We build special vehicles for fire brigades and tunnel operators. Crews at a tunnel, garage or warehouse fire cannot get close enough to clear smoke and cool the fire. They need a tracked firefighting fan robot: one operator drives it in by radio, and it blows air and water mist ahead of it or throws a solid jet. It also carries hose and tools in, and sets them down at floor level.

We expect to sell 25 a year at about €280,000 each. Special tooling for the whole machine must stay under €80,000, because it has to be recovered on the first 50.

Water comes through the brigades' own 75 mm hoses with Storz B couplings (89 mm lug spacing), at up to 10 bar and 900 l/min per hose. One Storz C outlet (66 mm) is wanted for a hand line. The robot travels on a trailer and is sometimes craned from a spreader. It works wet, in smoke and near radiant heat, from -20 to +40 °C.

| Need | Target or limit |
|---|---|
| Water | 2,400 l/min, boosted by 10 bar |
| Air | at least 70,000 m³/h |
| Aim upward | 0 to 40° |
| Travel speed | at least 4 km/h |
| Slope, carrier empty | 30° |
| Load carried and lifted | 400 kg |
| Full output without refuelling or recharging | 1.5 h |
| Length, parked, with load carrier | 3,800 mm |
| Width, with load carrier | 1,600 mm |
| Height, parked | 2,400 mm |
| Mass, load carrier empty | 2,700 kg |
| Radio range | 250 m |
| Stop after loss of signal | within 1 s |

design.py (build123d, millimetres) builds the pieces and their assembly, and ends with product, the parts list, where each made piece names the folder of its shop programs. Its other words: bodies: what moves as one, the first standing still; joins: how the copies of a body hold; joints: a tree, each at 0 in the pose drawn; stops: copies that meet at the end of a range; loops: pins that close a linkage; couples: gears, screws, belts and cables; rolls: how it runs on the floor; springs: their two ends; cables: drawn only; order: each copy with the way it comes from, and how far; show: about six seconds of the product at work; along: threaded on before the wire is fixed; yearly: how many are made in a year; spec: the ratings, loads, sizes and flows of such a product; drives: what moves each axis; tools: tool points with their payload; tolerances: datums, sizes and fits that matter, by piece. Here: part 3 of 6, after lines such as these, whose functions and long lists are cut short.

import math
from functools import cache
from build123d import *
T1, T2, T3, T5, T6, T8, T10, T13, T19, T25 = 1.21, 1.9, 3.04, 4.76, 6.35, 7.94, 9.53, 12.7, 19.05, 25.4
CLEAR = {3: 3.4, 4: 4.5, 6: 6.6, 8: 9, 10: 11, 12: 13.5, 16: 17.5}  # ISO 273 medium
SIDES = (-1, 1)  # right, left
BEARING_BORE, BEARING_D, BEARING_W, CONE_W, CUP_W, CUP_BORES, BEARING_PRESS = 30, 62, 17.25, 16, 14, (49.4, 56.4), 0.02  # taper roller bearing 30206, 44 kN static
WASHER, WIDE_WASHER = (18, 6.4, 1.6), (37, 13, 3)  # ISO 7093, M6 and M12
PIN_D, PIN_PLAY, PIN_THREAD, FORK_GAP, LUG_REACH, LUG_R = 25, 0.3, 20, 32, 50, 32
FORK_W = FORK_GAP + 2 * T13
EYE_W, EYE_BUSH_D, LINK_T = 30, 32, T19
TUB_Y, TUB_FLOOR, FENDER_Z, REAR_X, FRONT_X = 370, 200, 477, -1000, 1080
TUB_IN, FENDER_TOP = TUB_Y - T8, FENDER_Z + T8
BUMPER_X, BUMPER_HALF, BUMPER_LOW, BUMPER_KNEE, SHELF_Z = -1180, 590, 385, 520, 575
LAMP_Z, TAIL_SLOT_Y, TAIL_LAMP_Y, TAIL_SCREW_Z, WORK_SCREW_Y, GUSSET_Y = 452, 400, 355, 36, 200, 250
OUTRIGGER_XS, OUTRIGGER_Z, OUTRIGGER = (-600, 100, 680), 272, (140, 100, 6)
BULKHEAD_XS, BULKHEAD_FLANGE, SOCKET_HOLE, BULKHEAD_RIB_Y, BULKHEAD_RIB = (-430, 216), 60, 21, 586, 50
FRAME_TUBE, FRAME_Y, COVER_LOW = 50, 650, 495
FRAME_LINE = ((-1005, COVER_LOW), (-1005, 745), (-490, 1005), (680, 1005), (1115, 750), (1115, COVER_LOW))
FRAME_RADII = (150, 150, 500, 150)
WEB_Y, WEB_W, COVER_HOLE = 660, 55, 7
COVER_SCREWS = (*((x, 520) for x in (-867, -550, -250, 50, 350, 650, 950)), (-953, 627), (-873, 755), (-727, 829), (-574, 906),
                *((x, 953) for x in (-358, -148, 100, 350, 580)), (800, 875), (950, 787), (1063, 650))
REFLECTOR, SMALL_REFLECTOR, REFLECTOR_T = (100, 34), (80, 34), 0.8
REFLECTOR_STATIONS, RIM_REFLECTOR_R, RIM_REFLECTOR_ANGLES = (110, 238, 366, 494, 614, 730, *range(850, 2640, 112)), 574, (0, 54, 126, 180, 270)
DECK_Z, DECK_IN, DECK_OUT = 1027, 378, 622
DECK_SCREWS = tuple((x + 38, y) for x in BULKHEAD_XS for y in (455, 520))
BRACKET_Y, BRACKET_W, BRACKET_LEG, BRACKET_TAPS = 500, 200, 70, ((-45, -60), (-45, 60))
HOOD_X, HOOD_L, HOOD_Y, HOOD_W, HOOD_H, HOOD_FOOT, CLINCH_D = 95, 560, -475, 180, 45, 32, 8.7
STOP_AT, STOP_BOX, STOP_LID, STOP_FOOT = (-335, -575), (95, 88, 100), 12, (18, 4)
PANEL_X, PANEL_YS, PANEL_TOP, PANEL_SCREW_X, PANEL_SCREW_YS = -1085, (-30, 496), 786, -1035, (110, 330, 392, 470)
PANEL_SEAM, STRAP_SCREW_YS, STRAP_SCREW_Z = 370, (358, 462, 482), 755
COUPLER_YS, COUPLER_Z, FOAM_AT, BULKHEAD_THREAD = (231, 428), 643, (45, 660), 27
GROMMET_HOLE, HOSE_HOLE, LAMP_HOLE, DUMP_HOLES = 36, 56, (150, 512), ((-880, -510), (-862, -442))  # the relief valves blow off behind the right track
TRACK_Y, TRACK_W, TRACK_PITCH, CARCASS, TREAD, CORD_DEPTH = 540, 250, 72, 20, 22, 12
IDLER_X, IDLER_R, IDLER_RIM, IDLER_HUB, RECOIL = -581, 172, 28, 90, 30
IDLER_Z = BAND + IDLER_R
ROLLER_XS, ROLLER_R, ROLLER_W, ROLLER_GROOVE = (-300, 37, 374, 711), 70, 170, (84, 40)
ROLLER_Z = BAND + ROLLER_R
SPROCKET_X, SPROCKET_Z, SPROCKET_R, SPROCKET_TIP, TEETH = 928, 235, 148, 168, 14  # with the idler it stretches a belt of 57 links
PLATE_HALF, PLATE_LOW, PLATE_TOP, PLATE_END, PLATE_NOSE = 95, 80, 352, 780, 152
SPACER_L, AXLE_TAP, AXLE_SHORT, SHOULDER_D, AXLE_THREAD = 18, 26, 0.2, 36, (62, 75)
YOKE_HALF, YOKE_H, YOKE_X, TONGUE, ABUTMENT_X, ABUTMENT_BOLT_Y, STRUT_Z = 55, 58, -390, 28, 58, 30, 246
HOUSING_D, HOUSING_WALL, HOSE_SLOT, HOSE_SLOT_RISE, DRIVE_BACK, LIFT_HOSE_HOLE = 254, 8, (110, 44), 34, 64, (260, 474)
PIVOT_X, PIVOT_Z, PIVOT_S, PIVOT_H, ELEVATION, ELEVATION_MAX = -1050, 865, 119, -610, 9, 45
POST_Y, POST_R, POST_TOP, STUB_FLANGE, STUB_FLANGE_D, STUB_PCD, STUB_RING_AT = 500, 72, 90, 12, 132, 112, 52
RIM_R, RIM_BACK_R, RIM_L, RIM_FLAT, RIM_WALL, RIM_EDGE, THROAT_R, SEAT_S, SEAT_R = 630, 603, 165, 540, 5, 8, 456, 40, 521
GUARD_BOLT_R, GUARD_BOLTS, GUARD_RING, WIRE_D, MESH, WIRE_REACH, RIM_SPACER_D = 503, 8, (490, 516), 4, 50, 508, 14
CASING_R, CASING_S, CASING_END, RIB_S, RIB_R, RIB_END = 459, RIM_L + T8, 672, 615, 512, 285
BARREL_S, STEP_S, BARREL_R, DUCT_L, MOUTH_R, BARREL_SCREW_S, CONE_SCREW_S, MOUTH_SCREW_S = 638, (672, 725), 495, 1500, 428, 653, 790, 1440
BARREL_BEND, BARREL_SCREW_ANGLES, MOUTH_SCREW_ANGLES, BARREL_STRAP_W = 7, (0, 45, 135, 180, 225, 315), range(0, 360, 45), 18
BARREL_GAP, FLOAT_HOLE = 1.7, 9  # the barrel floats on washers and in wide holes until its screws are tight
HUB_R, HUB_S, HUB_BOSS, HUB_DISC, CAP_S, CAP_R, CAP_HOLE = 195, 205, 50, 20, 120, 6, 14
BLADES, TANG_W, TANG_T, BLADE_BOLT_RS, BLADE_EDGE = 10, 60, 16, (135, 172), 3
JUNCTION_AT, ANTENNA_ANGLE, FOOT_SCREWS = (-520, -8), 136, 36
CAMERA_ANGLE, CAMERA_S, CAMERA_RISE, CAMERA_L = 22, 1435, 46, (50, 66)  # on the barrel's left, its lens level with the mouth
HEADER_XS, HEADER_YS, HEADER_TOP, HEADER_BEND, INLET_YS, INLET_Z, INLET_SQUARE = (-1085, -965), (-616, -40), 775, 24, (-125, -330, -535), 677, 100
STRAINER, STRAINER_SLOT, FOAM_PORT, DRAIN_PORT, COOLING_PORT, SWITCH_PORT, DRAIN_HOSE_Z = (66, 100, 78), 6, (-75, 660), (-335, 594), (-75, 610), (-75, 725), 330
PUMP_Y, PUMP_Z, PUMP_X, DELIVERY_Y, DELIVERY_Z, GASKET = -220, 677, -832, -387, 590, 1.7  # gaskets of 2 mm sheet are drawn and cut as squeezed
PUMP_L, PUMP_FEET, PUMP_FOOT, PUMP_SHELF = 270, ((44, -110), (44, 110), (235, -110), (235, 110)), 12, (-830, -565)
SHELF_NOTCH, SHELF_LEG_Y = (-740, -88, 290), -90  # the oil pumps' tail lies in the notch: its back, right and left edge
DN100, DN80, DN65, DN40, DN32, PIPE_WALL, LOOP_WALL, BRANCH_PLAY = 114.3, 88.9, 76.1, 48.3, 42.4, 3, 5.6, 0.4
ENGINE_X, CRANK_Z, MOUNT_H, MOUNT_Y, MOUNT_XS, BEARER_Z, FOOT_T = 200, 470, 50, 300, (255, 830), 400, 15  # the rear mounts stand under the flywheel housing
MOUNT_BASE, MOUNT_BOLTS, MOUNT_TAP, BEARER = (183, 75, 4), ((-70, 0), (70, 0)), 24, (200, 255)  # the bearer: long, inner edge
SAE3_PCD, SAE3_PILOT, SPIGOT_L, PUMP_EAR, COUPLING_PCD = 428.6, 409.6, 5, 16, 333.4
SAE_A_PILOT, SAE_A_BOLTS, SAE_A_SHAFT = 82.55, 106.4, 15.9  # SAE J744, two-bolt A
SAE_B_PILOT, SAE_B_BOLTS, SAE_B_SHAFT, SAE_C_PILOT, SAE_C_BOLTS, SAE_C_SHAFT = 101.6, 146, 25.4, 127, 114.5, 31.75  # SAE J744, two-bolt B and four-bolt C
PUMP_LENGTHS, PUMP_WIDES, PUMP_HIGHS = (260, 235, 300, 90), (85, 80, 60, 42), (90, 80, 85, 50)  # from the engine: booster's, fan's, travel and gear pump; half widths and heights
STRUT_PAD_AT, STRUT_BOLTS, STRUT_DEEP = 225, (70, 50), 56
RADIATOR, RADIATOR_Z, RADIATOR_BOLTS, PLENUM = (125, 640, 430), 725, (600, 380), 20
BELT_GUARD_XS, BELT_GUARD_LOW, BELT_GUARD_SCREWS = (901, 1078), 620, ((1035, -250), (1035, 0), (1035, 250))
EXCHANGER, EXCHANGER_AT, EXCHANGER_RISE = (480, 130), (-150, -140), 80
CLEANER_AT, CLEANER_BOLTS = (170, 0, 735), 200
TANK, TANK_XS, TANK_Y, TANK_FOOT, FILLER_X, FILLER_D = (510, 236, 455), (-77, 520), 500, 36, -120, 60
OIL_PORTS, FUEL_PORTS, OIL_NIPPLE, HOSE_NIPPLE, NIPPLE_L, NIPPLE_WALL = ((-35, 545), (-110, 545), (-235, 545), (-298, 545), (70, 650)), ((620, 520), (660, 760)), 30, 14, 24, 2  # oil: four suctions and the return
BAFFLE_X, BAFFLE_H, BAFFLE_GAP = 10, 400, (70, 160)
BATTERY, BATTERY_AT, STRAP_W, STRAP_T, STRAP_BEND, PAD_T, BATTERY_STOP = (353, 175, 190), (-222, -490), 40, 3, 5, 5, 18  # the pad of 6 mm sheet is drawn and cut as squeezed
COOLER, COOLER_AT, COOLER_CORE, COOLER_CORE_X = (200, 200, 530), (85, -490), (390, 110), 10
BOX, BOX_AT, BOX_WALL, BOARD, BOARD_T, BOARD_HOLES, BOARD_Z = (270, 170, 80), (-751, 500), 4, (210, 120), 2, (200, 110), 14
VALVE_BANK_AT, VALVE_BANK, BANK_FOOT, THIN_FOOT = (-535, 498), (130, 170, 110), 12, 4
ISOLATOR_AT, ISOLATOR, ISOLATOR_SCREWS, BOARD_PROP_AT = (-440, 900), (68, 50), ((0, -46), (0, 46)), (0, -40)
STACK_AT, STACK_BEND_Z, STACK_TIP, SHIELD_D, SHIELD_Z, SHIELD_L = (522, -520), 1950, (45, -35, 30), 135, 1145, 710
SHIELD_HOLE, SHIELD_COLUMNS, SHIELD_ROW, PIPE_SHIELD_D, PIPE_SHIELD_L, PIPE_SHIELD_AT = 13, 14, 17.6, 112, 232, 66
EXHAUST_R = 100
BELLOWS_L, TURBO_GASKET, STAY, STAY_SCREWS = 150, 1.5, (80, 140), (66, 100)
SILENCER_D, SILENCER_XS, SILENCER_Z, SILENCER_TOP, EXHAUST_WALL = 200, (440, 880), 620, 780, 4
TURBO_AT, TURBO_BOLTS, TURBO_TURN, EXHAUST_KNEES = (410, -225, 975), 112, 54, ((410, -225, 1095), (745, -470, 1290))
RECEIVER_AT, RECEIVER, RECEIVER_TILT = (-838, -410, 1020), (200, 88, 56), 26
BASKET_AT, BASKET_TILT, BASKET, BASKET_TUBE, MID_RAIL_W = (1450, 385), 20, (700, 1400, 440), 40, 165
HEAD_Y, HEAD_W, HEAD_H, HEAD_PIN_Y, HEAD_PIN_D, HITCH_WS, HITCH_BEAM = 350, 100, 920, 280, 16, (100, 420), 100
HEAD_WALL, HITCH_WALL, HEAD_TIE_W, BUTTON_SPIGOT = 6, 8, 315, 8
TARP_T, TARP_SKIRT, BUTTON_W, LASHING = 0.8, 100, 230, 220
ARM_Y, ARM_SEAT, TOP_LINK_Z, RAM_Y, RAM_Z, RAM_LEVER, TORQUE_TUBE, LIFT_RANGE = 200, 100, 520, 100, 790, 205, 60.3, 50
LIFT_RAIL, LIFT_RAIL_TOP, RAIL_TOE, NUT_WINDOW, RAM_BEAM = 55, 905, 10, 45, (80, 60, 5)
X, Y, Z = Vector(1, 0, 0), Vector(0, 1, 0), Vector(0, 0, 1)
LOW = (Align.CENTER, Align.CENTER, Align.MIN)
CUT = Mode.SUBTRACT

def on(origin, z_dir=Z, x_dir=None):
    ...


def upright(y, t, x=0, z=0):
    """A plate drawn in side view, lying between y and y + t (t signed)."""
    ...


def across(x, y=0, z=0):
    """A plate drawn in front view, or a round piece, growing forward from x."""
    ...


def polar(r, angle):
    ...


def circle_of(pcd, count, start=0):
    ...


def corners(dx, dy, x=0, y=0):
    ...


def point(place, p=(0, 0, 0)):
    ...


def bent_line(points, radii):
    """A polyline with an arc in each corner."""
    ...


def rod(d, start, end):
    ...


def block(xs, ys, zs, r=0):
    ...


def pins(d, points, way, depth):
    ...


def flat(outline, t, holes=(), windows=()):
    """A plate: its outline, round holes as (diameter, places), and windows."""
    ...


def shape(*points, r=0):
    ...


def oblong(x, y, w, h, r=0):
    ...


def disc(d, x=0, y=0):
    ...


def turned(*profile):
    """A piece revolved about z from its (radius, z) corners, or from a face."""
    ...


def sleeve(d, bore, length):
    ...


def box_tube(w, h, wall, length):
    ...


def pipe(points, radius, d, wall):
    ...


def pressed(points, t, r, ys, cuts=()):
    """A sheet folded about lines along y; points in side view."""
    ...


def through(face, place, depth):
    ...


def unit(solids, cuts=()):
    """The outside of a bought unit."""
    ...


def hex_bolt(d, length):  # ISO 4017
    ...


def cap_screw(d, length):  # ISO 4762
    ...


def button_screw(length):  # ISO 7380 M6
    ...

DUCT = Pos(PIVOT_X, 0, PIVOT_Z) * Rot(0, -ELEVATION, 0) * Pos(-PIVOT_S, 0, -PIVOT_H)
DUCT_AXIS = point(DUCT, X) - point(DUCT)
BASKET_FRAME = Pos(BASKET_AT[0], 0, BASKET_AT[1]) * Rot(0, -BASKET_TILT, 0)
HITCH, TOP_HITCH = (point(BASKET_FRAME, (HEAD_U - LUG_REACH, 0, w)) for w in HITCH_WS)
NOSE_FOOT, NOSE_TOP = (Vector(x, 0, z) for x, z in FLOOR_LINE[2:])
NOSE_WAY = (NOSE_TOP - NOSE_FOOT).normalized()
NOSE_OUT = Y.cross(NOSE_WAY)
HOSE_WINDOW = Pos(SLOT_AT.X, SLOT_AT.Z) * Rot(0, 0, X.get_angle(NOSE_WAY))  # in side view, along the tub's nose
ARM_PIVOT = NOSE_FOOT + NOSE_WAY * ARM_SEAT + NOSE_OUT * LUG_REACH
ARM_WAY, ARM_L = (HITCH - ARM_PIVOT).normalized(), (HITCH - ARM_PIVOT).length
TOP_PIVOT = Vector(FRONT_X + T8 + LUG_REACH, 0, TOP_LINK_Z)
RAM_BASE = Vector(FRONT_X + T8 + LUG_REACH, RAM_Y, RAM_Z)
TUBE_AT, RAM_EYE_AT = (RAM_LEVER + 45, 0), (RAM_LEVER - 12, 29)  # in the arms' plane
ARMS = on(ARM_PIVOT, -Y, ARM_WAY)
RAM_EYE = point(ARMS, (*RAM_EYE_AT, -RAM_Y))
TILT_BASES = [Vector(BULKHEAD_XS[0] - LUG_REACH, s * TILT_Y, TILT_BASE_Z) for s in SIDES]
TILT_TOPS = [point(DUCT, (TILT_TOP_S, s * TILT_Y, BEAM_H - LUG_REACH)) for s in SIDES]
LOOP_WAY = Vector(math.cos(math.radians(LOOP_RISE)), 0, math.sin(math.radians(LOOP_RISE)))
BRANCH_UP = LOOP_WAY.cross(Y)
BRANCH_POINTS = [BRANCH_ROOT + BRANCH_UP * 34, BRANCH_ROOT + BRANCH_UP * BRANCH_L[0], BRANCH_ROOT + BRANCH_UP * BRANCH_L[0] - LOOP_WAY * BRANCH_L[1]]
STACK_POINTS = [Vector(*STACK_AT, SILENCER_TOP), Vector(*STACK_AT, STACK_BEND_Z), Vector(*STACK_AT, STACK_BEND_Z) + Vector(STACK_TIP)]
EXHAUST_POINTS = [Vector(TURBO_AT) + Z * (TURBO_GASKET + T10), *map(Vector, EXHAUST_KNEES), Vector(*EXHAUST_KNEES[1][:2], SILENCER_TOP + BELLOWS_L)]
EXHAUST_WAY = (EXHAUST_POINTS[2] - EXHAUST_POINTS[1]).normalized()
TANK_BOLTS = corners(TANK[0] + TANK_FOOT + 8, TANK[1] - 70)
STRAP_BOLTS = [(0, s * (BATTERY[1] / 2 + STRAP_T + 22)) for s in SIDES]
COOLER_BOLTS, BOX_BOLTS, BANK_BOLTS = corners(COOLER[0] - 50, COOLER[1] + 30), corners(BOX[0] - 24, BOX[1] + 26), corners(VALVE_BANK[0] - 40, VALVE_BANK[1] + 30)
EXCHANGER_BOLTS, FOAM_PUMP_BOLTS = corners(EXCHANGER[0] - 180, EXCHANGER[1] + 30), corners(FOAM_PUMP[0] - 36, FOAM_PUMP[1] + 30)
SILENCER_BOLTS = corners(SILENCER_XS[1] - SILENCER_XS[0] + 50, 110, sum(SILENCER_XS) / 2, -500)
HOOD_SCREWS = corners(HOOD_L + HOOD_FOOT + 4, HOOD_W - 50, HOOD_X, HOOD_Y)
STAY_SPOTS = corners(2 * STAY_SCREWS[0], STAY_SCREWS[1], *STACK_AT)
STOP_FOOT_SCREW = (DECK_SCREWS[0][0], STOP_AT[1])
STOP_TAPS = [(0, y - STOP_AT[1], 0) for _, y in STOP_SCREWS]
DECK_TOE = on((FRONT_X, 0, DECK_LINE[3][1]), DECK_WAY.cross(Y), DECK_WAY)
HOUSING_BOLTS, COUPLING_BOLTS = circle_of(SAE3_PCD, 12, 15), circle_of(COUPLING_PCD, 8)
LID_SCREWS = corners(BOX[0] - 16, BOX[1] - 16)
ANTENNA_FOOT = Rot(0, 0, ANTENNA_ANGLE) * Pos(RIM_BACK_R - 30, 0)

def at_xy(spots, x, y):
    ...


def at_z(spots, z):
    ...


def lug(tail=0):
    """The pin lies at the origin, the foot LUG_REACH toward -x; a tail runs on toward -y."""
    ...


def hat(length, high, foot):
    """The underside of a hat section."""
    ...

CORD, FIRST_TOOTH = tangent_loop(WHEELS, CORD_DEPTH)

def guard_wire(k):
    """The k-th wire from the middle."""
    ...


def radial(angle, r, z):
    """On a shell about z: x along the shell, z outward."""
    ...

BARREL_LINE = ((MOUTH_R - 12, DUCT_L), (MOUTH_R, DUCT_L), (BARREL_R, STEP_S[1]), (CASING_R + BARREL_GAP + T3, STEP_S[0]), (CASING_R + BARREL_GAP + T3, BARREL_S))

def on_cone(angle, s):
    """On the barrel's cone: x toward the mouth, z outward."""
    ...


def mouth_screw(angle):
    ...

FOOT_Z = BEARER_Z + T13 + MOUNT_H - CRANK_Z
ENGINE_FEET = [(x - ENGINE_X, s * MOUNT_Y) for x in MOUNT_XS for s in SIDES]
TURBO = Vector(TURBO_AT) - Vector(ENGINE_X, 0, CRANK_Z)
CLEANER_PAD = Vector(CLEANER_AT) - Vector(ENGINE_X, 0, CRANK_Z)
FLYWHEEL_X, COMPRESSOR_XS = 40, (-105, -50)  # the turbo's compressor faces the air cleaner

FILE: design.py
ENGINE_TAPS = ((10, [(0, *p) for p in HOUSING_BOLTS], X, 22), (10, [(FLYWHEEL_X, *p) for p in COUPLING_BOLTS], X, 22),
               (10, [TURBO + Vector(polar(s * TURBO_BOLTS / 2, TURBO_TURN)) for s in SIDES], -Z, 20), (8, [CLEANER_PAD + X * s * CLEANER_BOLTS / 2 for s in SIDES], -Z, 18))


@cache
def make_diesel_engine():  # SAE 3 housing
    castings = [rod(456, (0, 0, 0), (110, 0, 0)), block((100, 690), (-155, 155), (-120, 330), 20), block((230, 620), (-130, 130), (-245, -80), 30), block((178, 690), (-125, 125), (300, 510), 12),
                block((195, 675), (-88, 88), (470, 595), 28), block((CLEANER_PAD.X - CLEANER_BOLTS / 2 - 15, 130), (-25, 25), (CLEANER_PAD.Z - 22, CLEANER_PAD.Z))]
    manifolds = [rod(80, (215, 150, 420), (650, 150, 420)), rod(64, (200, -145, 390), (650, -145, 390)), rod(150, TURBO - Z * 95 - X * 35, TURBO - Z * 95 + X * 45), rod(140, *(TURBO - Z * 95 + X * x for x in COMPRESSOR_XS)),
                 rod(60, TURBO - Z * 95, TURBO - Z * 95 - X * 75), rod(84, TURBO - Z * 80, TURBO - Z * 5), block((-72, 72), (-48, 48), (-22, 0)).moved(Pos(TURBO) * Rot(0, 0, TURBO_TURN))]
    auxiliaries = [rod(170, (685, 0, 0), (730, 0, 0)), rod(120, (685, 0, 250), (728, 0, 250)), rod(130, (540, 205, 250), (715, 205, 250)), rod(105, (105, 190, 90), (330, 190, 90)), rod(95, (420, -190, 60), (420, -190, 220))]
    feet = [block((x - 45, x + 45), (y * 0.45, y * 1.14), (FOOT_Z, FOOT_Z + FOOT_T)) for x, y in ENGINE_FEET]
    holes = [p for d, spots, way, deep in ENGINE_TAPS for p in pins(d, spots, way, deep)] + pins(CLEAR[16], at_z(ENGINE_FEET, FOOT_Z), Z, FOOT_T)
    return unit(castings + manifolds + auxiliaries + feet, [rod(SAE3_PILOT, (0, 0, 0), (FLYWHEEL_X, 0, 0)), rod(64, TURBO, TURBO - Z * 60), *holes])


@cache
def make_engine_mount():  # its cap shuts the rubber in; 2.1 kN on each rear one, and the pack moves 2.4 at the bellows on a 30 degree slope, 4.3 at the belt guard at 1.5 g
    long, wide, t = MOUNT_BASE
    cap = turned((0, 0), (34, 0), (34, 16), (wide / 2, 16), (wide / 2, MOUNT_H - 6), (wide / 2 - 6, MOUNT_H), (0, MOUNT_H))
    return unit([flat(oblong(0, 0, long, wide, 22), t, [(CLEAR[12], MOUNT_BOLTS)]), block((-52, 52), (-30, 30), (1, 36), 8), cap], [rod(16, (0, 0, MOUNT_H), (0, 0, MOUNT_H - MOUNT_TAP))])

@cache
def make_flywheel_coupling():
    body = turned((SAE_C_SHAFT / 2, 0), (176, 0), (176, 10), (130, 10), (130, 26), (40, 26), (40, 40), (SAE_C_SHAFT / 2, 40))
    return unit([body], pins(CLEAR[10], at_z(COUPLING_BOLTS, 0), Z, 10))


SAE_A_SPOTS, SAE_B_SPOTS, SAE_C_SPOTS = [(s * SAE_A_BOLTS / 2, 0) for s in SIDES], [(s * SAE_B_BOLTS / 2, 0) for s in SIDES], corners(SAE_C_BOLTS, SAE_C_BOLTS)
SAE_A = (oblong(0, 0, SAE_A_BOLTS + 24, 96, 36), SAE_A_PILOT, SAE_A_SPOTS, SAE_A_SHAFT, 10)
SAE_B = (oblong(0, 0, SAE_B_BOLTS + 32, 112, 40), SAE_B_PILOT, SAE_B_SPOTS, SAE_B_SHAFT, 12)
SAE_C = (oblong(0, 0, SAE_C_BOLTS + 32, SAE_C_BOLTS + 32, 16), SAE_C_PILOT, SAE_C_SPOTS, SAE_C_SHAFT, 12)
PUMP_XS = [ENGINE_X - T13 - sum(PUMP_LENGTHS[:k]) for k in range(4)]
STRUT_TAPS = [(y, -PUMP_HIGHS[2], z) for z, y in corners(*STRUT_BOLTS, STRUT_PAD_AT)]
STRUT_PAD_X, STRUT_PAD_Z, STRUT_FOOT_BOLTS = PUMP_XS[2] - STRUT_PAD_AT, CRANK_Z - PUMP_HIGHS[2] - T13, HOUSING_BOLTS[8:10]


@cache
def make_pump_plate():  # SAE 3 to SAE C; its spigot centres it in the flywheel housing
    r, rim, spigot = SAE_C_PILOT / 2, SAE3_PCD / 2 + 18, SAE3_PILOT / 2 - 0.05
    body = turned((r, 0), (rim, 0), (rim, T13), (spigot, T13), (spigot, T13 + SPIGOT_L - 1), (spigot - 1, T13 + SPIGOT_L), (r, T13 + SPIGOT_L))
    return unit([body], pins(CLEAR[10], at_z(HOUSING_BOLTS, 0), Z, T13) + pins(12, at_z(SAE_C_SPOTS, 0), Z, T13 + SPIGOT_L))


def oil_pump(k, front, rear=None, controls=(), extras=(), taps=()):
    """The k-th pump of the train: its flange on z = 0, the body toward +z; rear is the through drive for the next pump."""
    length, wide, high = PUMP_LENGTHS[k], PUMP_WIDES[k], PUMP_HIGHS[k]
    face, pilot, spots, shaft, bolt = front
    parts = [through(face, Pos(), PUMP_EAR), rod(pilot - 0.04, (0, 0, -9), (0, 0, 0)), rod(shaft, (0, 0, -1.6 * shaft), (0, 0, 0)), *extras]
    parts += [block((-40, 40), (high - 20, high + 40), (z - 35, z + 35), 5) for z in controls]
    cuts = [*pins(CLEAR[bolt], at_z(spots, 0), Z, PUMP_EAR), *taps]
    parts += [block((-wide, wide), (-high, high), (4, length - 4), 10)]
    if front is SAE_C:  # the housing's corners are hollowed for the four bolts
        cuts += [through(oblong(2 * x, 2 * y, SAE_C_BOLTS + 22, SAE_C_BOLTS + 22, 11), Pos(0, 0, PUMP_EAR), length - 2 * PUMP_EAR) for x, y in spots]
    if rear:
        face, pilot, spots, shaft, bolt = rear
        parts += [through(face, Pos(0, 0, length - PUMP_EAR), PUMP_EAR)]
        cuts += [*pins(bolt, at_z(spots, length), -Z, PUMP_EAR), rod(pilot, (0, 0, length), (0, 0, length - 10)), rod(shaft, (0, 0, length), (0, 0, length - 1.7 * shaft))]
    return unit(parts, cuts)


@cache
def make_piston_pump():  # for the booster; it comes first, and its 14-tooth shaft carries the engine's 458 N m
    return oil_pump(0, SAE_C, SAE_C, (PUMP_LENGTHS[0] / 2,))


@cache
def make_fan_piston_pump():
    return oil_pump(1, SAE_C, SAE_B, (PUMP_LENGTHS[1] / 2,))


@cache
def make_travel_pump():  # between its two controls stands the valve that releases the track brakes
    middle, high = PUMP_LENGTHS[2] / 2, PUMP_HIGHS[2]
    valve = [block((-30, 30), (high - 5, high + 40), (middle - 22, middle + 22)), rod(30, (0, high + 40, middle), (0, high + 85, middle))]
    return oil_pump(2, SAE_B, SAE_A, (middle - 65, middle + 65), valve, pins(12, STRUT_TAPS, Y, 20))


@cache
def make_gear_pump():
    return oil_pump(3, SAE_A)


@cache
def make_pump_strut():  # props the pumps' tail from the flywheel housing, so that it moves with the engine
    foot, z = PUMP_XS[0] - T13, CRANK_Z + STRUT_FOOT_BOLTS[0][1]
    front, back = (STRUT_PAD_X + s * (STRUT_BOLTS[0] / 2 + 10) for s in (1, -1))
    return flat(shape((foot, z - 18), (foot, z + STRUT_DEEP - 18), (front, STRUT_PAD_Z), (back, STRUT_PAD_Z), (back, STRUT_PAD_Z - 30), (front, STRUT_PAD_Z - STRUT_DEEP)), T13)


@cache
def make_strut_foot():
    y, z = STRUT_FOOT_BOLTS[1]
    return flat(oblong(0, z + STRUT_DEEP / 2 - 18, 2 * y + 40, STRUT_DEEP + 14, 8), T13, [(CLEAR[10], STRUT_FOOT_BOLTS)])


@cache
def make_strut_pad():
    return flat(oblong(0, 0, STRUT_BOLTS[0] + 40, STRUT_BOLTS[1] + 40, 8), T13, [(CLEAR[12], corners(*STRUT_BOLTS))])


GUARD_TAPS = [(y, -RADIATOR[2] / 2, FRONT_X - x) for x, y in BELT_GUARD_SCREWS]


@cache
def make_radiator():  # its frame holds the core off the front wall, so that air reaches all of it
    deep, wide, high = RADIATOR
    fins = [block((-wide / 2 + 50, wide / 2 - 50), (y, y + 8), (PLENUM - 1, PLENUM + 4)) for y in range(-160, 160, 20)]
    core = [block((-wide / 2, wide / 2), (-high / 2, high / 2), (0, deep - 30), 6), rod(high - 30, (0, 0, 10), (0, 0, deep))]
    plenum = block((32 - wide / 2, wide / 2 - 32), (12 - high / 2, high / 2 - 12), (0, PLENUM))
    fan = turned((60, deep - 20), (high / 2 - 25, deep - 20), (high / 2 - 25, deep), (60, deep))  # behind a wire guard
    return unit(core, [plenum, *fins, fan, *pins(10, at_z(corners(*RADIATOR_BOLTS), 0), Z, 22), *pins(6, GUARD_TAPS, Y, 12)])


@cache
def make_belt_guard():  # over the engine's pulleys and the radiator's fan
    half, top = RADIATOR[1] / 2 + 3, RADIATOR_Z + RADIATOR[2] / 2
    holes = pins(CLEAR[6], [(y, -x, top - 1) for x, y in BELT_GUARD_SCREWS], Z, 4)
    return pressed(((-half, BELT_GUARD_LOW), (-half, top), (half, top), (half, BELT_GUARD_LOW)), T2, 3, [-x for x in BELT_GUARD_XS], holes)


@cache
def make_heat_exchanger():
    length, d = EXCHANGER
    shell = rod(d, (-length / 2, 0, EXCHANGER_RISE), (length / 2, 0, EXCHANGER_RISE))
    feet = [part for x, y in EXCHANGER_BOLTS[1::2] for part in (block((x - 20, x + 20), (-y - 12, y + 12), (0, THIN_FOOT)), block((x - 20, x + 20), (-45, 45), (0, EXCHANGER_RISE)))]
    return unit([shell, *feet], pins(CLEAR[8], at_z(EXCHANGER_BOLTS, 0), Z, THIN_FOOT))


@cache
def make_air_cleaner():
    can = turned((0, -170), (60, -170), (84, -150), (84, 150), (88, 152), (88, 200), (70, 215), (0, 215)).moved(on((0, 0, 100), Y))
    foot = [block((-CLEANER_BOLTS / 2 - 15, CLEANER_BOLTS / 2 + 15), (-22, 22), (0, 5)), block((-35, 35), (-22, 22), (0, 30))]
    return unit([can, *foot], pins(CLEAR[8], [(s * CLEANER_BOLTS / 2, 0, 0) for s in SIDES], Z, 5))


@cache
def make_tank_shell():
    length, wide, high = TANK
    holes = pins(CLEAR[8], at_z(TANK_BOLTS, -1), Z, 5) + pins(FILLER_D - 6, [(FILLER_X, 0, high - 5)], Z, 8)
    return pressed(hat(length, high - T2, TANK_FOOT), T2, 3, (-wide / 2, wide / 2), holes)


@cache
def make_tank_floor():
    return flat(oblong(0, 0, TANK[0], TANK[1]), T2)


@cache
def make_tank_baffle():  # the returning oil goes round by the outer wall, and sheds its air, before it reaches the suctions
    half, (wide, high) = TANK[1] / 2, BAFFLE_GAP
    return flat(shape((-half, 0), (half - wide, 0), (half - wide, high), (half, high), (half, BAFFLE_H), (-half, BAFFLE_H)), T2)


def tank_side(holes=()):
    length, wide, high = TANK
    return flat(shape((-length / 2 - T2, 0), (length / 2 + T2, 0), (length / 2 + T2, high), (-length / 2 - T2, high), r=4), T2, holes)


@cache
def make_tank_side():
    return tank_side()


@cache
def make_oil_tank_side():
    return tank_side([(OIL_NIPPLE - 2 * NIPPLE_WALL, at_xy(OIL_PORTS, -TANK_XS[0], -FENDER_TOP))])


@cache
def make_fuel_tank_side():
    return tank_side([(HOSE_NIPPLE - 2 * NIPPLE_WALL, at_xy(FUEL_PORTS, -TANK_XS[1], -FENDER_TOP))])


def nipple(d):
    """Welded on at z = 0; a bead holds the hose."""
    r, bore = d / 2, d / 2 - NIPPLE_WALL
    return turned((bore, 0), (r, 0), (r, NIPPLE_L - 6), (r + 0.8, NIPPLE_L - 6), (r + 0.8, NIPPLE_L - 5), (r - 0.5, NIPPLE_L), (bore, NIPPLE_L))


@cache
def make_oil_nipple():
    return nipple(OIL_NIPPLE)


@cache
def make_hose_nipple():
    return nipple(HOSE_NIPPLE)


FILLER_H = DECK_Z + 8 - FENDER_TOP - TANK[2]


@cache
def make_filler_neck():
    return unit([turned((FILLER_D / 2 - 3, 0), (FILLER_D / 2, 0), (FILLER_D / 2, FILLER_H), (FILLER_D / 2 - 3, FILLER_H))])


@cache
def make_filler_cap():
    return unit([turned((0, -18), (FILLER_D / 2 - 4, -18), (FILLER_D / 2 - 2.5, -14), (FILLER_D / 2 - 2.5, 0), (38, 0), (38, 14), (32, 20), (0, 20)), block((-32, 32), (-5, 5), (14, 30), 3)])


@cache
def make_battery():
    length, wide, high = BATTERY
    return unit([block((-length / 2, length / 2), (-wide / 2, wide / 2), (0, high), 6), *pins(18, [(s * 140, 50, high - 2) for s in SIDES], Z, 20)])


STRAP_LINE = hat(BATTERY[1] + 0.6, BATTERY[2] + PAD_T, 42)


@cache
def make_battery_strap():
    return pressed(STRAP_LINE, STRAP_T, STRAP_BEND, (-STRAP_W / 2, STRAP_W / 2), pins(CLEAR[8], [(y, 0, -1) for _, y in STRAP_BOLTS], Z, 5))


@cache
def make_battery_pad():
    return flat(oblong(0, 0, STRAP_W, BATTERY[1] - 20, 3), PAD_T)


@cache
def make_battery_stop():
    return flat(oblong(0, 0, BATTERY_STOP, BATTERY[1] - 25, 2), T13)


def footed(size, bolts, t):
    reach = max(y for _, y in bolts) + 12
    return block((-size[0] / 2, size[0] / 2), (-reach, reach), (0, t)), pins(CLEAR[8], at_z(bolts, 0), Z, t)


@cache
def make_oil_cooler():  # its core lies flat on a stand, under two fans that blow out through the deck
    (length, wide, high), (long, deep), x = COOLER, COOLER_CORE, COOLER_CORE_X - COOLER_AT[0]
    foot, holes = footed(COOLER, COOLER_BOLTS, THIN_FOOT)
    top, fans = high - 20, [(x + s * long / 4, 0) for s in SIDES]
    stand = [block((-length / 2, length / 2), ys, (0, top - deep)) for ys in ((wide / 2 - 45, wide / 2), (-wide / 2, 5 - wide / 2))]
    core = block((x - long / 2, x + long / 2), (-wide / 2, wide / 2), (top - deep, top))
    fins = [block((x + k - 5, x + k + 5), (20 - wide / 2, wide / 2 - 50), (top - deep - 1, top - deep + 6)) for k in range(-168, 169, 24)]
    ducts = [turned((30, top), (86, top), (86, high), (30, high)).moved(Pos(*p)) for p in fans]
    return unit([foot, *stand, core, *pins(180, at_z(fans, top), Z, high - top)], [*holes, *fins, *ducts])


@cache
def make_valve_bank():
    length, wide, high = VALVE_BANK
    foot, holes = footed(VALVE_BANK, BANK_BOLTS, BANK_FOOT)
    coils = pins(34, [(x, y, high) for x in (-38, 38) for y in (-63, -21, 21, 63)], Z, 60)
    return unit([foot, block((-length / 2, length / 2), (-wide / 2, wide / 2), (0, high)), *coils], holes)


BOX_GLANDS = [(28 * (k - 0.5), -BOX[1] / 2, z) for z in (26, 56) for k in range(-3, 5)]


@cache
def make_control_box():
    length, wide, high = BOX
    foot, holes = footed(BOX, BOX_BOLTS, BOX_WALL)
    walls = flat(oblong(0, 0, length, wide, 8), high, windows=[oblong(0, 0, length - 2 * BOX_WALL, wide - 2 * BOX_WALL, 4)])
    bosses = pins(15, at_z(LID_SCREWS, 0), Z, high) + pins(7, at_z(corners(*BOARD_HOLES), 0), Z, BOARD_Z) + pins(21, BOX_GLANDS, -Y, 18)
    taps = pins(4, at_z(LID_SCREWS, high), -Z, 12) + pins(3, at_z(corners(*BOARD_HOLES), BOARD_Z), -Z, 9)
    return unit([foot, walls, *bosses], holes + taps + pins(12, [Vector(p) + Y * 6 for p in BOX_GLANDS], -Y, 26))


@cache
def make_control_box_lid():
    return flat(oblong(0, 0, *BOX[:2], 8), BOX_WALL, [(CLEAR[4], LID_SCREWS)])


@cache
def make_control_board():
    return flat(oblong(0, 0, *BOARD), BOARD_T, [(3.2, corners(*BOARD_HOLES))])


@cache
def make_board_prop():  # under the terminals
    return turned((0, 0), (10, 0), (8, BOARD_Z - BOX_WALL), (0, BOARD_Z - BOX_WALL))


@cache
def make_isolator_body():
    wide, high = ISOLATOR
    return unit([block((-wide / 2, wide / 2), (-wide / 2, wide / 2), (0, high), 4), block((-14, 14), (-56, 56), (0, 6))], [*pins(CLEAR[6], at_z(ISOLATOR_SCREWS, 0), Z, 6), rod(12.1, (0, 0, high), (0, 0, high - 12))])


@cache
def make_isolator_knob():
    return unit([rod(12, (0, 0, -12), (0, 0, 0)), rod(50, (0, 0, 0), (0, 0, 8)), block((-6, 6), (-28, 28), (4, 26), 3)])


@cache
def make_radio_receiver():
    length, deep, high = RECEIVER
    return unit([block((-length / 2, length / 2), (-high / 2, high / 2), (0, deep), 4)], pins(6, [(s * 65, 0, 0) for s in SIDES], Z, 14))


@cache
def make_stop_station():
    (length, wide, high), (reach, t) = STOP_BOX, STOP_FOOT
    body = [through(oblong(0, 0, length, wide, 3), Pos(), high), through(oblong(-reach / 2, 0, length + reach, wide, 3), Pos(), t), rod(30, (0, 0, high), (0, 0, high + 14))]
    seam = flat(oblong(0, 0, length + 2, wide + 2), 1, windows=[oblong(0, 0, length - 2, wide - 2, 2)]).moved(Pos(0, 0, high - STOP_LID))
    holes = pins(6, STOP_TAPS, Z, 14) + pins(CLEAR[6], [(STOP_FOOT_SCREW[0] - STOP_AT[0], 0, 0)], Z, t)
    return unit(body, [seam, *holes, rod(24.1, (0, 0, high - 2), (0, 0, high + 14))])


@cache
def make_stop_mushroom():
    return turned((0, -10), (12, -10), (12, 12), (27, 16), (28, 24), (22, 31), (0, 34))


@cache
def make_tail_lamp():
    return unit([block((-52, 52), (-44, 44), (-35, 0), 4), block((-46, 46), (-18, 18), (-5, 4), 3)], pins(6, [(0, s * TAIL_SCREW_Z, 0) for s in SIDES], -Z, 14))


@cache
def make_work_lamp():
    return unit([block((-WORK_SCREW_Y - 14, WORK_SCREW_Y + 14), (-36, 36), (-45, 0), 4), block((-155, 155), (-24, 24), (-5, 4), 3)], pins(6, [(s * WORK_SCREW_Y, 0, 0) for s in SIDES], -Z, 14))


# Exhaust

@cache
def make_silencer():
    (x0, x1), r, y = SILENCER_XS, SILENCER_D / 2, SILENCER_BOLTS[0][1] + 55
    can = turned((0, x0), (r - 12, x0), (r, x0 + 12), (r, x1 - 12), (r - 12, x1), (0, x1)).moved(across(0, y, SILENCER_Z))
    room = rod(SILENCER_D - 6, (x0 + 14, y, SILENCER_Z), (x1 - 14, y, SILENCER_Z))
    stubs = [(p.X, p.Y, SILENCER_Z) for p in (STACK_POINTS[0], EXHAUST_POINTS[-1])]
    feet = [block((x, x + s * 60), (y - 72, y + 72), (FENDER_TOP, FENDER_TOP + THIN_FOOT)) for x, s in ((x0 + 18, -1), (x1 - 18, 1))] + [block((x, x + s * 5), (y - 72, y + 72), (FENDER_TOP, SILENCER_Z - 40)) for x, s in ((x0 + 18, -1), (x1 - 18, 1))]
    rise = SILENCER_TOP - SILENCER_Z
    return unit([can, *feet, *pins(DN65, stubs, Z, rise)], [room, *pins(DN65 - 2 * EXHAUST_WALL, stubs, Z, rise), *pins(CLEAR[8], at_z(SILENCER_BOLTS, FENDER_TOP), Z, THIN_FOOT)])


@cache
def make_exhaust_stack():
    return pipe(STACK_POINTS, EXHAUST_R, DN65, EXHAUST_WALL)


@cache
def make_stack_stay():  # half of the collar that steadies the stack at the deck and lets it grow; it is set to the stack in its wide holes
    return flat(oblong(STAY[0] / 2 + 0.2, 0, *STAY, 6), T5, [(DN65 + 0.3, [(0, 0)]), (FLOAT_HOLE, [(STAY_SCREWS[0], s * STAY_SCREWS[1] / 2) for s in SIDES])])


@cache
def make_exhaust_pipe():
    return pipe(EXHAUST_POINTS, EXHAUST_R, DN65, EXHAUST_WALL)


@cache
def make_exhaust_bellows():  # lets the engine move on its mounts
    r, bore = DN65 / 2, DN65 / 2 - EXHAUST_WALL
    return turned((bore, 0), (r, 0), (r, 15), (r + 8, 25), (r + 8, BELLOWS_L - 25), (r, BELLOWS_L - 15), (r, BELLOWS_L), (bore, BELLOWS_L))


def turbo_face(t):
    return flat(oblong(0, 0, TURBO_BOLTS + 32, 96, 24), t, [(DN65 - 2 * EXHAUST_WALL, [(0, 0)]), (CLEAR[10], [(s * TURBO_BOLTS / 2, 0) for s in SIDES])])


@cache
def make_turbo_flange():
    return turbo_face(T10)


@cache
def make_turbo_gasket():
    return turbo_face(TURBO_GASKET)


def heat_shield(d, length, columns):
    rows = int((length - 36) / SHIELD_ROW) + 1
    first = (length - (rows - 1) * SHIELD_ROW) / 2
    with BuildPart() as shield:
        add(sleeve(d, d - 2 * T1, length))
        add([through(disc(SHIELD_HOLE), radial((k + 0.5 + row % 2 / 2) * 360 / columns, d / 2 - 4, first + row * SHIELD_ROW), 6) for row in range(rows) for k in range(columns - row % 2)], mode=CUT)
    return shield.part


@cache
def make_stack_shield():
    return heat_shield(SHIELD_D, SHIELD_L, SHIELD_COLUMNS)


@cache
def make_pipe_shield():
    return heat_shield(PIPE_SHIELD_D, PIPE_SHIELD_L, SHIELD_COLUMNS - 2)


@cache
def make_stack_shield_ring():
    return sleeve(SHIELD_D, DN65 + 0.4, T2)


@cache
def make_pipe_shield_ring():
    return sleeve(PIPE_SHIELD_D, DN65 + 0.4, T2)


# Lift and basket

def link(length, bulge=0):
    """A bar with a bush seat at each end."""
    with BuildPart() as bar:
        with BuildSketch():
            with Locations((length / 2, 0)):
                SlotCenterToCenter(length, 2 * LUG_R)
            if bulge:
                add(shape((30, LUG_R), (30, -LUG_R), (TUBE_AT[0], -bulge), (length - 30, -LUG_R), (length - 30, LUG_R), (TUBE_AT[0], bulge)))
            with Locations((0, 0), (length, 0)):
                Circle(EYE_BUSH_D / 2, mode=CUT)
        extrude(amount=LINK_T)
    return bar.part


@cache
def make_lift_rail():  # ties the lift cylinder's head to the arm's pivot, and stands on the floor's bend
    nose = lambda along, out: tuple(NOSE_FOOT + NOSE_WAY * along + NOSE_OUT * out)[::2]
    wall, knee, head = FRONT_X + T8, FRONT_X + T8 + LIFT_RAIL + 7, RAM_BASE.X + RAM_BEAM[0] / 2 + 5
    with BuildPart() as rail:
        with BuildSketch():
            add(shape(nose(RAIL_TOE, 0), nose(RAIL_TOE, RAIL_TOE), nose(ARM_SEAT - LUG_R, LUG_REACH), nose(ARM_SEAT + 10, LUG_REACH + LUG_R - 2), nose(2 * ARM_SEAT, LIFT_RAIL), (knee, 427), (knee, 700), (head, 750),
                      (head, LIFT_RAIL_TOP), (wall, LIFT_RAIL_TOP), (wall, 412), nose(270, 0)))
            add(disc(2 * LUG_R, ARM_PIVOT.X, ARM_PIVOT.Z))
            add([disc(PIN_D, ARM_PIVOT.X, ARM_PIVOT.Z), disc(NUT_WINDOW, RAM_BASE.X, RAM_BASE.Z)], mode=CUT)
        extrude(amount=T13)
    return rail.part


@cache
def make_ram_beam():
    return box_tube(*RAM_BEAM, 2 * ARM_Y - FORK_W)


@cache
def make_lift_arm():
    return link(ARM_L, 42)


@cache
def make_top_link():
    return link((TOP_HITCH - TOP_PIVOT).length)


@cache
def make_eye_bush():
    r, flange = EYE_BUSH_D / 2 + 0.04, (EYE_W - LINK_T) / 2
    return turned((PIN_D / 2, -9), (r - 0.5, -9), (r, -8), (r, 0), (21, 0), (21, flange), (PIN_D / 2 + 0.5, flange), (PIN_D / 2, flange - 0.5))


@cache
def make_torque_tube():
    return sleeve(TORQUE_TUBE, TORQUE_TUBE - 16, 2 * ARM_Y - LINK_T)


@cache
def make_lift_lever():
    with BuildPart() as lever:
        with BuildSketch():
            with Locations(TUBE_AT):
                Circle(TORQUE_TUBE / 2 + 14)
            with Locations(RAM_EYE_AT):
                Circle(LUG_R)
            way = Z.cross(Vector(RAM_EYE_AT) - Vector(TUBE_AT)).normalized() * LUG_R
            add(shape(Vector(TUBE_AT) + way, Vector(TUBE_AT) - way, Vector(RAM_EYE_AT) - way, Vector(RAM_EYE_AT) + way))
            add([disc(TORQUE_TUBE + 0.4, *TUBE_AT), disc(PIN_D, *RAM_EYE_AT)], mode=CUT)
        extrude(amount=T13)
    return lever.part


def basket_tube(length):
    return box_tube(BASKET_TUBE, BASKET_TUBE, 3, length)


@cache
def make_basket_long_rail():
    return basket_tube(BASKET[1])


@cache
def make_basket_mid_rail():
    return basket_tube(BASKET[1] - 2 * BASKET_TUBE)


@cache
def make_basket_side_rail():
    return basket_tube(BASKET[0] - 2 * BASKET_TUBE)


@cache
def make_basket_post():
    return basket_tube(BASKET[2] - 2 * BASKET_TUBE)


@cache
def make_head_post():
    return box_tube(BASKET_TUBE, HEAD_W, HEAD_WALL, HEAD_H)


@cache
def make_head_bar():
    return basket_tube(2 * HEAD_Y - HEAD_W)


@cache
def make_hitch_beam():
    return box_tube(BASKET_TUBE, HITCH_BEAM, HITCH_WALL, 2 * HEAD_Y - HEAD_W)


@cache
def make_head_pad():
    return flat(oblong(0, 0, HEAD_W + 30, BASKET_TUBE - 14, 3), T10)


@cache
def make_head_tie():  # takes the top link's pull from the post to a divider, under the cover's hem
    return box_tube(BASKET_TUBE, HITCH_BEAM, HITCH_WALL, T10 + BASKET_TUBE)


@cache
def make_head_pin():
    with BuildPart() as pin:
        Cylinder(HEAD_PIN_D / 2, 70, align=LOW)
    return pin.part


@cache
def make_hitch_lug():
    return lug()


PANEL_LOW, PANEL_HIGH = BASKET_TUBE / 2, BASKET[2] - BASKET_TUBE / 2


@cache
def make_basket_tray():
    half = BASKET[1] / 2 - BASKET_TUBE
    drains = pins(20, at_z(corners(2 * half - 200, 400) + corners(HEAD_Y, 400), PANEL_LOW - 1), Z, 5)
    buttons = [rod(BUTTON_SPIGOT + 0.1, (s * (half - 3), 0, BUTTON_W), (s * (half + 1), 0, BUTTON_W)) for s in SIDES]
    wide = BASKET[0] / 2 - BASKET_TUBE - T2
    return pressed(((-half, PANEL_HIGH), (-half, PANEL_LOW), (half, PANEL_LOW), (half, PANEL_HIGH)), T2, 3, (-wide, wide), drains + buttons)


@cache
def make_basket_panel():
    return flat(oblong(0, BASKET[2] / 2, BASKET[1] - 2 * BASKET_TUBE, PANEL_HIGH - PANEL_LOW), T2)


@cache
def make_basket_divider():  # carries the tray to the head posts
    near, far, low = BASKET_TUBE + T2, BASKET[0] - BASKET_TUBE - T2, PANEL_LOW + T2
    return flat(shape((near, low), (far, low), (far, MID_RAIL_W), (near + 100, PANEL_HIGH - 40), (near, PANEL_HIGH - 40)), T3)


@cache
def make_basket_button():
    return turned((0, -T2), (BUTTON_SPIGOT / 2, -T2), (BUTTON_SPIGOT / 2, 0), (11, 0), (11, 2), (6, 2), (6, 21), (11, 21), (11, 25), (10, 26), (0, 26))


def cover_body(out, low):
    """The basket's cover, out beyond its lining; z = 0 is the top of the rails."""
    with BuildPart() as cover:
        with BuildSketch(Plane.XY.offset(low)):
            RectangleRounded(BASKET[0] + 6 + 2 * out, BASKET[1] + 6 + 2 * out, 8 + out)
        extrude(amount=out - low)
        fillet(cover.edges().group_by(Axis.Z)[-1], 3 + out)
    return cover.part


@cache
def make_basket_cover():  # formed in one piece with no folds
    return unit([cover_body(TARP_T, -TARP_SKIRT)], [cover_body(0, -TARP_SKIRT - 1)])


# Guard wires, from the middle outward

def make_guard_wire_1():
    return guard_wire(1)


def make_guard_wire_2():
    return guard_wire(2)


def make_guard_wire_3():
    return guard_wire(3)


def make_guard_wire_4():
    return guard_wire(4)


def make_guard_wire_5():
    return guard_wire(5)


def make_guard_wire_6():
    return guard_wire(6)


def make_guard_wire_7():
    return guard_wire(7)


def make_guard_wire_8():
    return guard_wire(8)


def make_guard_wire_9():
    return guard_wire(9)


def make_guard_wire_10():
    return guard_wire(10)


# Standard screws and washers

@cache
def make_washer_m6():
    return sleeve(*WASHER)


@cache
def make_washer_m12():
    return sleeve(*WIDE_WASHER)


def make_button_screw_m6x10():
    return button_screw(10)


def make_button_screw_m6x12():
    return button_screw(12)


def make_button_screw_m6x16():
    return button_screw(16)


def make_hex_bolt_m8x30():
    return hex_bolt(8, 30)


def make_hex_bolt_m10x35():
    return hex_bolt(10, 35)


def make_hex_bolt_m12x30():
    return hex_bolt(12, 30)


def make_hex_bolt_m12x25():
    return hex_bolt(12, 25)


def make_cap_screw_m10x25():
    return cap_screw(10, 25)


def make_cap_screw_m10x35():
    return cap_screw(10, 35)


def make_cap_screw_m8x140():
    return cap_screw(8, 140)


def make_cap_screw_m10x40():
    return cap_screw(10, 40)


def make_hex_bolt_m12x70():
    return hex_bolt(12, 70)


def make_hex_bolt_m10x12():
    return hex_bolt(10, 12)


def make_hex_bolt_m10x40():
    return hex_bolt(10, 40)


def make_cap_screw_m8x50():
    return cap_screw(8, 50)


def make_cap_screw_m8x40():
    return cap_screw(8, 40)


def make_cap_screw_m6x20():
    return cap_screw(6, 20)


def make_cap_screw_m6x12():
    return cap_screw(6, 12)


def make_cap_screw_m8x20():
    return cap_screw(8, 20)


def make_hex_bolt_m10x30():
    return hex_bolt(10, 30)


def make_cap_screw_m6x16():
    return cap_screw(6, 16)


def make_hex_bolt_m10x25():
    return hex_bolt(10, 25)


def make_cap_screw_m12x30():
    return cap_screw(12, 30)


def make_hex_bolt_m8x20():
    return hex_bolt(8, 20)


def make_hex_bolt_m8x10():
    return hex_bolt(8, 10)


def make_hex_bolt_m8x12():
    return hex_bolt(8, 12)


def make_cap_screw_m4x12():
    return cap_screw(4, 12)


def make_cap_screw_m3x8():
    return cap_screw(3, 8)


def make_button_screw_m6x20():
    return button_screw(20)


def make_hex_bolt_m12x35():
    return hex_bolt(12, 35)


def make_hex_bolt_m12x20():
    return hex_bolt(12, 20)


def make_hex_bolt_m16x35():
    return hex_bolt(16, 35)


def make_cap_screw_m10x30():
    return cap_screw(10, 30)


# Where the copies stand; of a pair, the right one comes first

HEADING, HERE, FLIP = Rot(0, 0, 90), [Pos()], Rot(180, 0, 0)


def heads(place, spots, z=0):
    """Screws whose heads bear at z and whose shanks point to -z."""
    return [place * Pos(x, y, z) for x, y in spots]


def heads_below(place, spots, z=0):
    return [place * Pos(x, y, z) * FLIP for x, y in spots]


def both_ways(place, z):
    return [place * turn * Pos(0, 0, z) for turn in (Pos(), FLIP)]


def in_duct(s, y=0, h=0):
    return DUCT * across(s, y, h)


def ribs(angles, t):
    return [DUCT * Rot(a, 0, 0) * Pos(0, 0, -t / 2) for a in angles]


def fork(pin, way):
    return [on(pin + Y * y, -Y, way) for y in (-FORK_GAP / 2, FORK_W / 2)]


def on_track(x, z, way=1):
    return [on((x, s * TRACK_Y, z), Y * s * way, X) for s in SIDES]


def through_plates(spots):
    return [at * Pos(0, 0, PLATE_HALF + T10) for x, z in spots for at in on_track(x, z)], [at * Pos(0, 0, PLATE_HALF + T10) for x, z in spots for at in on_track(x, z, -1)]


def cylinder_places(base, top, lines):
    """Barrel and rod; the oil lines lie toward `lines`."""
    way = (top - base).normalized()
    return [on(p, lines - way * lines.dot(way), way) for p in (base, top)]


DUCT_UP, BASKET_WAY = DUCT_AXIS.cross(Y), point(BASKET_FRAME, X) - point(BASKET_FRAME)
ARM_PIVOTS, HITCHES = ([p + Y * s * ARM_Y for s in SIDES] for p in (ARM_PIVOT, HITCH))
PIN_SPOTS = [*TILT_BASES, *ARM_PIVOTS, TOP_PIVOT, RAM_BASE, *TILT_TOPS, RAM_EYE, *HITCHES, TOP_HITCH]
PINS = [on(p + Y * s * FORK_W / 2, Y * s) for p, s in zip(PIN_SPOTS, (-1, 1, 1, -1, -1, -1, -1, 1, -1, 1, -1, -1))]  # s: the side of the head
BARS = [ARMS * Pos(0, 0, -s * ARM_Y - LINK_T / 2) for s in SIDES] + [on(TOP_PIVOT + Y * LINK_T / 2, -Y, TOP_HITCH - TOP_PIVOT)]
ROLLERS = [at for x in ROLLER_XS for at in on_track(x, ROLLER_Z)]
IDLERS = on_track(IDLER_X, IDLER_Z)

DRIVES = [at * Pos(0, 0, -PLATE_HALF) for at in on_track(SPROCKET_X, SPROCKET_Z)]
HUBS = [at * Rot(0, 0, -s * FIRST_TOOTH) for s, at in zip(SIDES, DRIVES)]
STUBS = [on((PIVOT_X, s * (POST_Y + T25), PIVOT_Z), Y * s, LOOP_WAY) for s in SIDES]
TILT_RAMS = [cylinder_places(base, top, -X) for base, top in zip(TILT_BASES, TILT_TOPS)]
LIFT_RAM = cylinder_places(RAM_BASE, RAM_EYE, X)
INLETS = [on((HEADER_XS[0] - T10 - GASKET, y, INLET_Z), -X) for y in INLET_YS]
FITTINGS = [on((PANEL_X, y, z), -X) for y, z in (*((y, COUPLER_Z) for y in COUPLER_YS), FOAM_AT)]
OIL_PUMPS, TUB = [on((x, 0, CRANK_Z), -X, -Y) for x in PUMP_XS], Pos(0, 0, TUB_FLOOR + T6)
MOUNTS = [Pos(x, s * MOUNT_Y, BEARER_Z + T13) for x in MOUNT_XS for s in SIDES]
TANKS, TANK_FACE = [Pos(x, TANK_Y, FENDER_TOP) for x in TANK_XS], TANK_Y - TANK[1] / 2 - T2
DECK_TOP, COVER_Y, FLOOR = DECK_Z + T5, WEB_Y + T6, Pos(0, 0, FENDER_TOP)
ENGINE, FLYWHEEL, PUMP_MOTOR = Pos(ENGINE_X, 0, CRANK_Z), on((ENGINE_X + FLYWHEEL_X, 0, CRANK_Z), -X), across(PUMP_X + PUMP_L, PUMP_Y, PUMP_Z)
CONTROL_BOX, JUNCTION, ANTENNA, CAMERA = FLOOR * Pos(*BOX_AT), in_duct(CASING_S, *JUNCTION_AT), in_duct(CASING_S) * ANTENNA_FOOT, in_duct(0) * on_cone(CAMERA_ANGLE, CAMERA_S)
MAIN_SWITCH, BOOSTER = across(BULKHEAD_XS[0] + T6, *ISOLATOR_AT), Pos(PUMP_X, PUMP_Y, PUMP_Z)
TURBO_OUTLET, RADIO = Pos(TURBO_AT) * Rot(0, 0, TURBO_TURN) * Pos(0, 0, TURBO_GASKET), on(RECEIVER_AT, -Y, X.rotate(Axis.Y, -RECEIVER_TILT))
OUTLET_VALVE, PIPE_SHIELD = on(BRANCH_POINTS[-1], -LOOP_WAY, BRANCH_UP), on(EXHAUST_POINTS[1] + EXHAUST_WAY * PIPE_SHIELD_AT, EXHAUST_WAY, -Z)
FRAME_PATH, TUBE_MID = bent_line(FRAME_LINE, FRAME_RADII), BASKET_TUBE / 2
BASKET_US, BASKET_WS, BASKET_YS = (TUBE_MID, BASKET[0] - TUBE_MID), (TUBE_MID, BASKET[2] - TUBE_MID), [s * (BASKET[1] / 2 - TUBE_MID) for s in SIDES]
ROLLER_SEAT, IDLER_SEAT, WIRE_S = PLATE_HALF - SPACER_L - BEARING_W, YOKE_HALF - SPACER_L - BEARING_W, SEAT_S - T5 + WIRE_D / 2
BEARING_SEATS = [at for wheels, z in ((ROLLERS, ROLLER_SEAT), (IDLERS, IDLER_SEAT)) for wheel in wheels for at in both_ways(wheel, z)]
BLADE_S, GUARD_SPOTS = HUB_S + HUB_DISC + TANG_T / 2, circle_of(2 * GUARD_BOLT_R, GUARD_BOLTS)
BARREL_SEATS = [*(in_duct(0) * radial(a, BARREL_LINE[-1][0], BARREL_SCREW_S) for a in BARREL_SCREW_ANGLES), *(in_duct(0) * mouth_screw(a) for a in MOUTH_SCREW_ANGLES)]
OUTER_BOLTS, INNER_BOLTS = through_plates([(x, ROLLER_Z) for x in ROLLER_XS])

PLACES = {
    "Tub wall": [upright(s * TUB_Y, -s * T8) for s in SIDES], "Tub floor": HERE, "Rear wall": HERE, "Front wall": [across(FRONT_X)],
    "Right fender": [Pos(0, 0, FENDER_Z)], "Left fender": [Pos(0, 0, FENDER_Z)], "Pump shelf": [FLOOR], "Shelf leg": [upright(SHELF_LEG_Y, -T6)],
    "Outrigger": [on((x, s * TUB_Y, OUTRIGGER_Z), Y * s) for x in OUTRIGGER_XS for s in SIDES],
    "Engine bearer": [Pos(x, s * MOUNT_Y, BEARER_Z) * Rot(0, 0, 90 - 90 * s) for x in MOUNT_XS for s in SIDES],
    "Right bulkhead": [Pos(x, 0, 0) for x in BULKHEAD_XS], "Left bulkhead": [Pos(x, 0, 0) for x in BULKHEAD_XS],
    "Bulkhead rib": [upright(s * BULKHEAD_RIB_Y, s * T8, BULKHEAD_XS[0] + T6) for s in SIDES], "Deck bracket": [Pos(0, s * BRACKET_Y) for s in SIDES], "Post gusset": [across(REAR_X)],
    "Clevis lug": [*(at for p in TILT_BASES for at in fork(p, -X)), *(fork(p, NOSE_OUT)[k] for k, p in enumerate(ARM_PIVOTS)), *fork(TOP_PIVOT, X), *fork(RAM_BASE, -Z)],
    "Lift rail": [upright(s * (ARM_Y - FORK_GAP / 2), -s * T13) for s in SIDES], "Ram beam": [on((RAM_BASE.X, FORK_W / 2 - ARM_Y, RAM_Z + LUG_REACH + RAM_BEAM[1] / 2), Y)],
    "Grommet": [across(REAR_X, *p) for p in (LAMP_HOLE, (DRAIN_PORT[0], DRAIN_HOSE_Z), (COUPLER_YS[1], COUPLER_Z))],
    "Hose grommet": [across(FRONT_X, *LIFT_HOSE_HOLE), *heads(Pos(), DUMP_HOLES, FENDER_Z)],
    "Slot grommet": [upright(s * TUB_Y, -s * T8) * HOSE_WINDOW for s in SIDES], "Drive housing": [on((SPROCKET_X, s * TUB_Y, SPROCKET_Z), Y * s) for s in SIDES],
    "Bumper": HERE, "Bumper gusset": [upright(s * GUSSET_Y, s * T8) for s in SIDES], "Bumper end": [upright(s * BUMPER_HALF, s * T6) for s in SIDES],
    "Right post": [upright(-POST_Y, -T25, PIVOT_X, PIVOT_Z)], "Left post": [upright(POST_Y, T25, PIVOT_X, PIVOT_Z)], "Valve guard": [upright(-POST_Y - T25, -T6)],
    "Side frame": [upright(s * FRAME_Y, 0) for s in SIDES], "Side web": [upright(s * WEB_Y, s * T6) for s in SIDES],
    "Side cover": [upright(s * COVER_Y, s * T3) for s in SIDES], "Cover screw": [on((x, s * (COVER_Y + T3), z), Y * s) for s in SIDES for x, z in COVER_SCREWS],
    "Lifting eye": [upright(s * FRAME_Y - T13 / 2, T13) for s in SIDES], "Front lifting eye": [upright(s * (ARM_Y - FORK_GAP / 2), s * T13) for s in SIDES],
    "Receiver bracket": [upright(RECEIVER_AT[1], T10)],
    "Right deck": HERE, "Left deck": HERE, "Deck screw": [Pos(x, s * y, DECK_TOP) for s in SIDES for x, y in DECK_SCREWS] + [at for s in SIDES for at in heads(DECK_TOE * Pos(0, s * BRACKET_Y), BRACKET_TAPS, T5)],
    "Cooler hood": [Pos(HOOD_X, HOOD_Y, DECK_TOP)], "Hood screw": heads(Pos(), HOOD_SCREWS, DECK_TOP + T2), "Hood nut": heads_below(Pos(), HOOD_SCREWS + STAY_SPOTS, DECK_Z),
    "Rear panel": HERE, "Coupler panel": HERE, "Panel strap": [across(PANEL_X + T3, 0, STRAP_SCREW_Z)], "Strap screw": [on((PANEL_X, y, STRAP_SCREW_Z), -X) for y in STRAP_SCREW_YS],
    "Panel screw": [Pos(PANEL_SCREW_X, y, SHELF_Z + T3) for y in PANEL_SCREW_YS],
    "Reflector": [upright(s * (FRAME_Y + FRAME_TUBE / 2), 0) * on(FRAME_PATH @ (d / FRAME_PATH.length), Z * -s, FRAME_PATH % (d / FRAME_PATH.length)) for s in SIDES for d in REFLECTOR_STATIONS]
    + [on((BUMPER_X, s * (BUMPER_HALF - 20), LAMP_Z), -X, Z) for s in SIDES] + [on((BUMPER_X + 40, s * (BUMPER_HALF + T6), LAMP_Z), Y * s, Z) for s in SIDES],
    "Small reflector": [in_duct(-REFLECTOR_T) * Rot(0, 0, a) * Pos(RIM_REFLECTOR_R, 0) * Rot(0, 0, 90) for a in RIM_REFLECTOR_ANGLES],

    "Rubber track": [upright(s * TRACK_Y, 0) for s in SIDES],
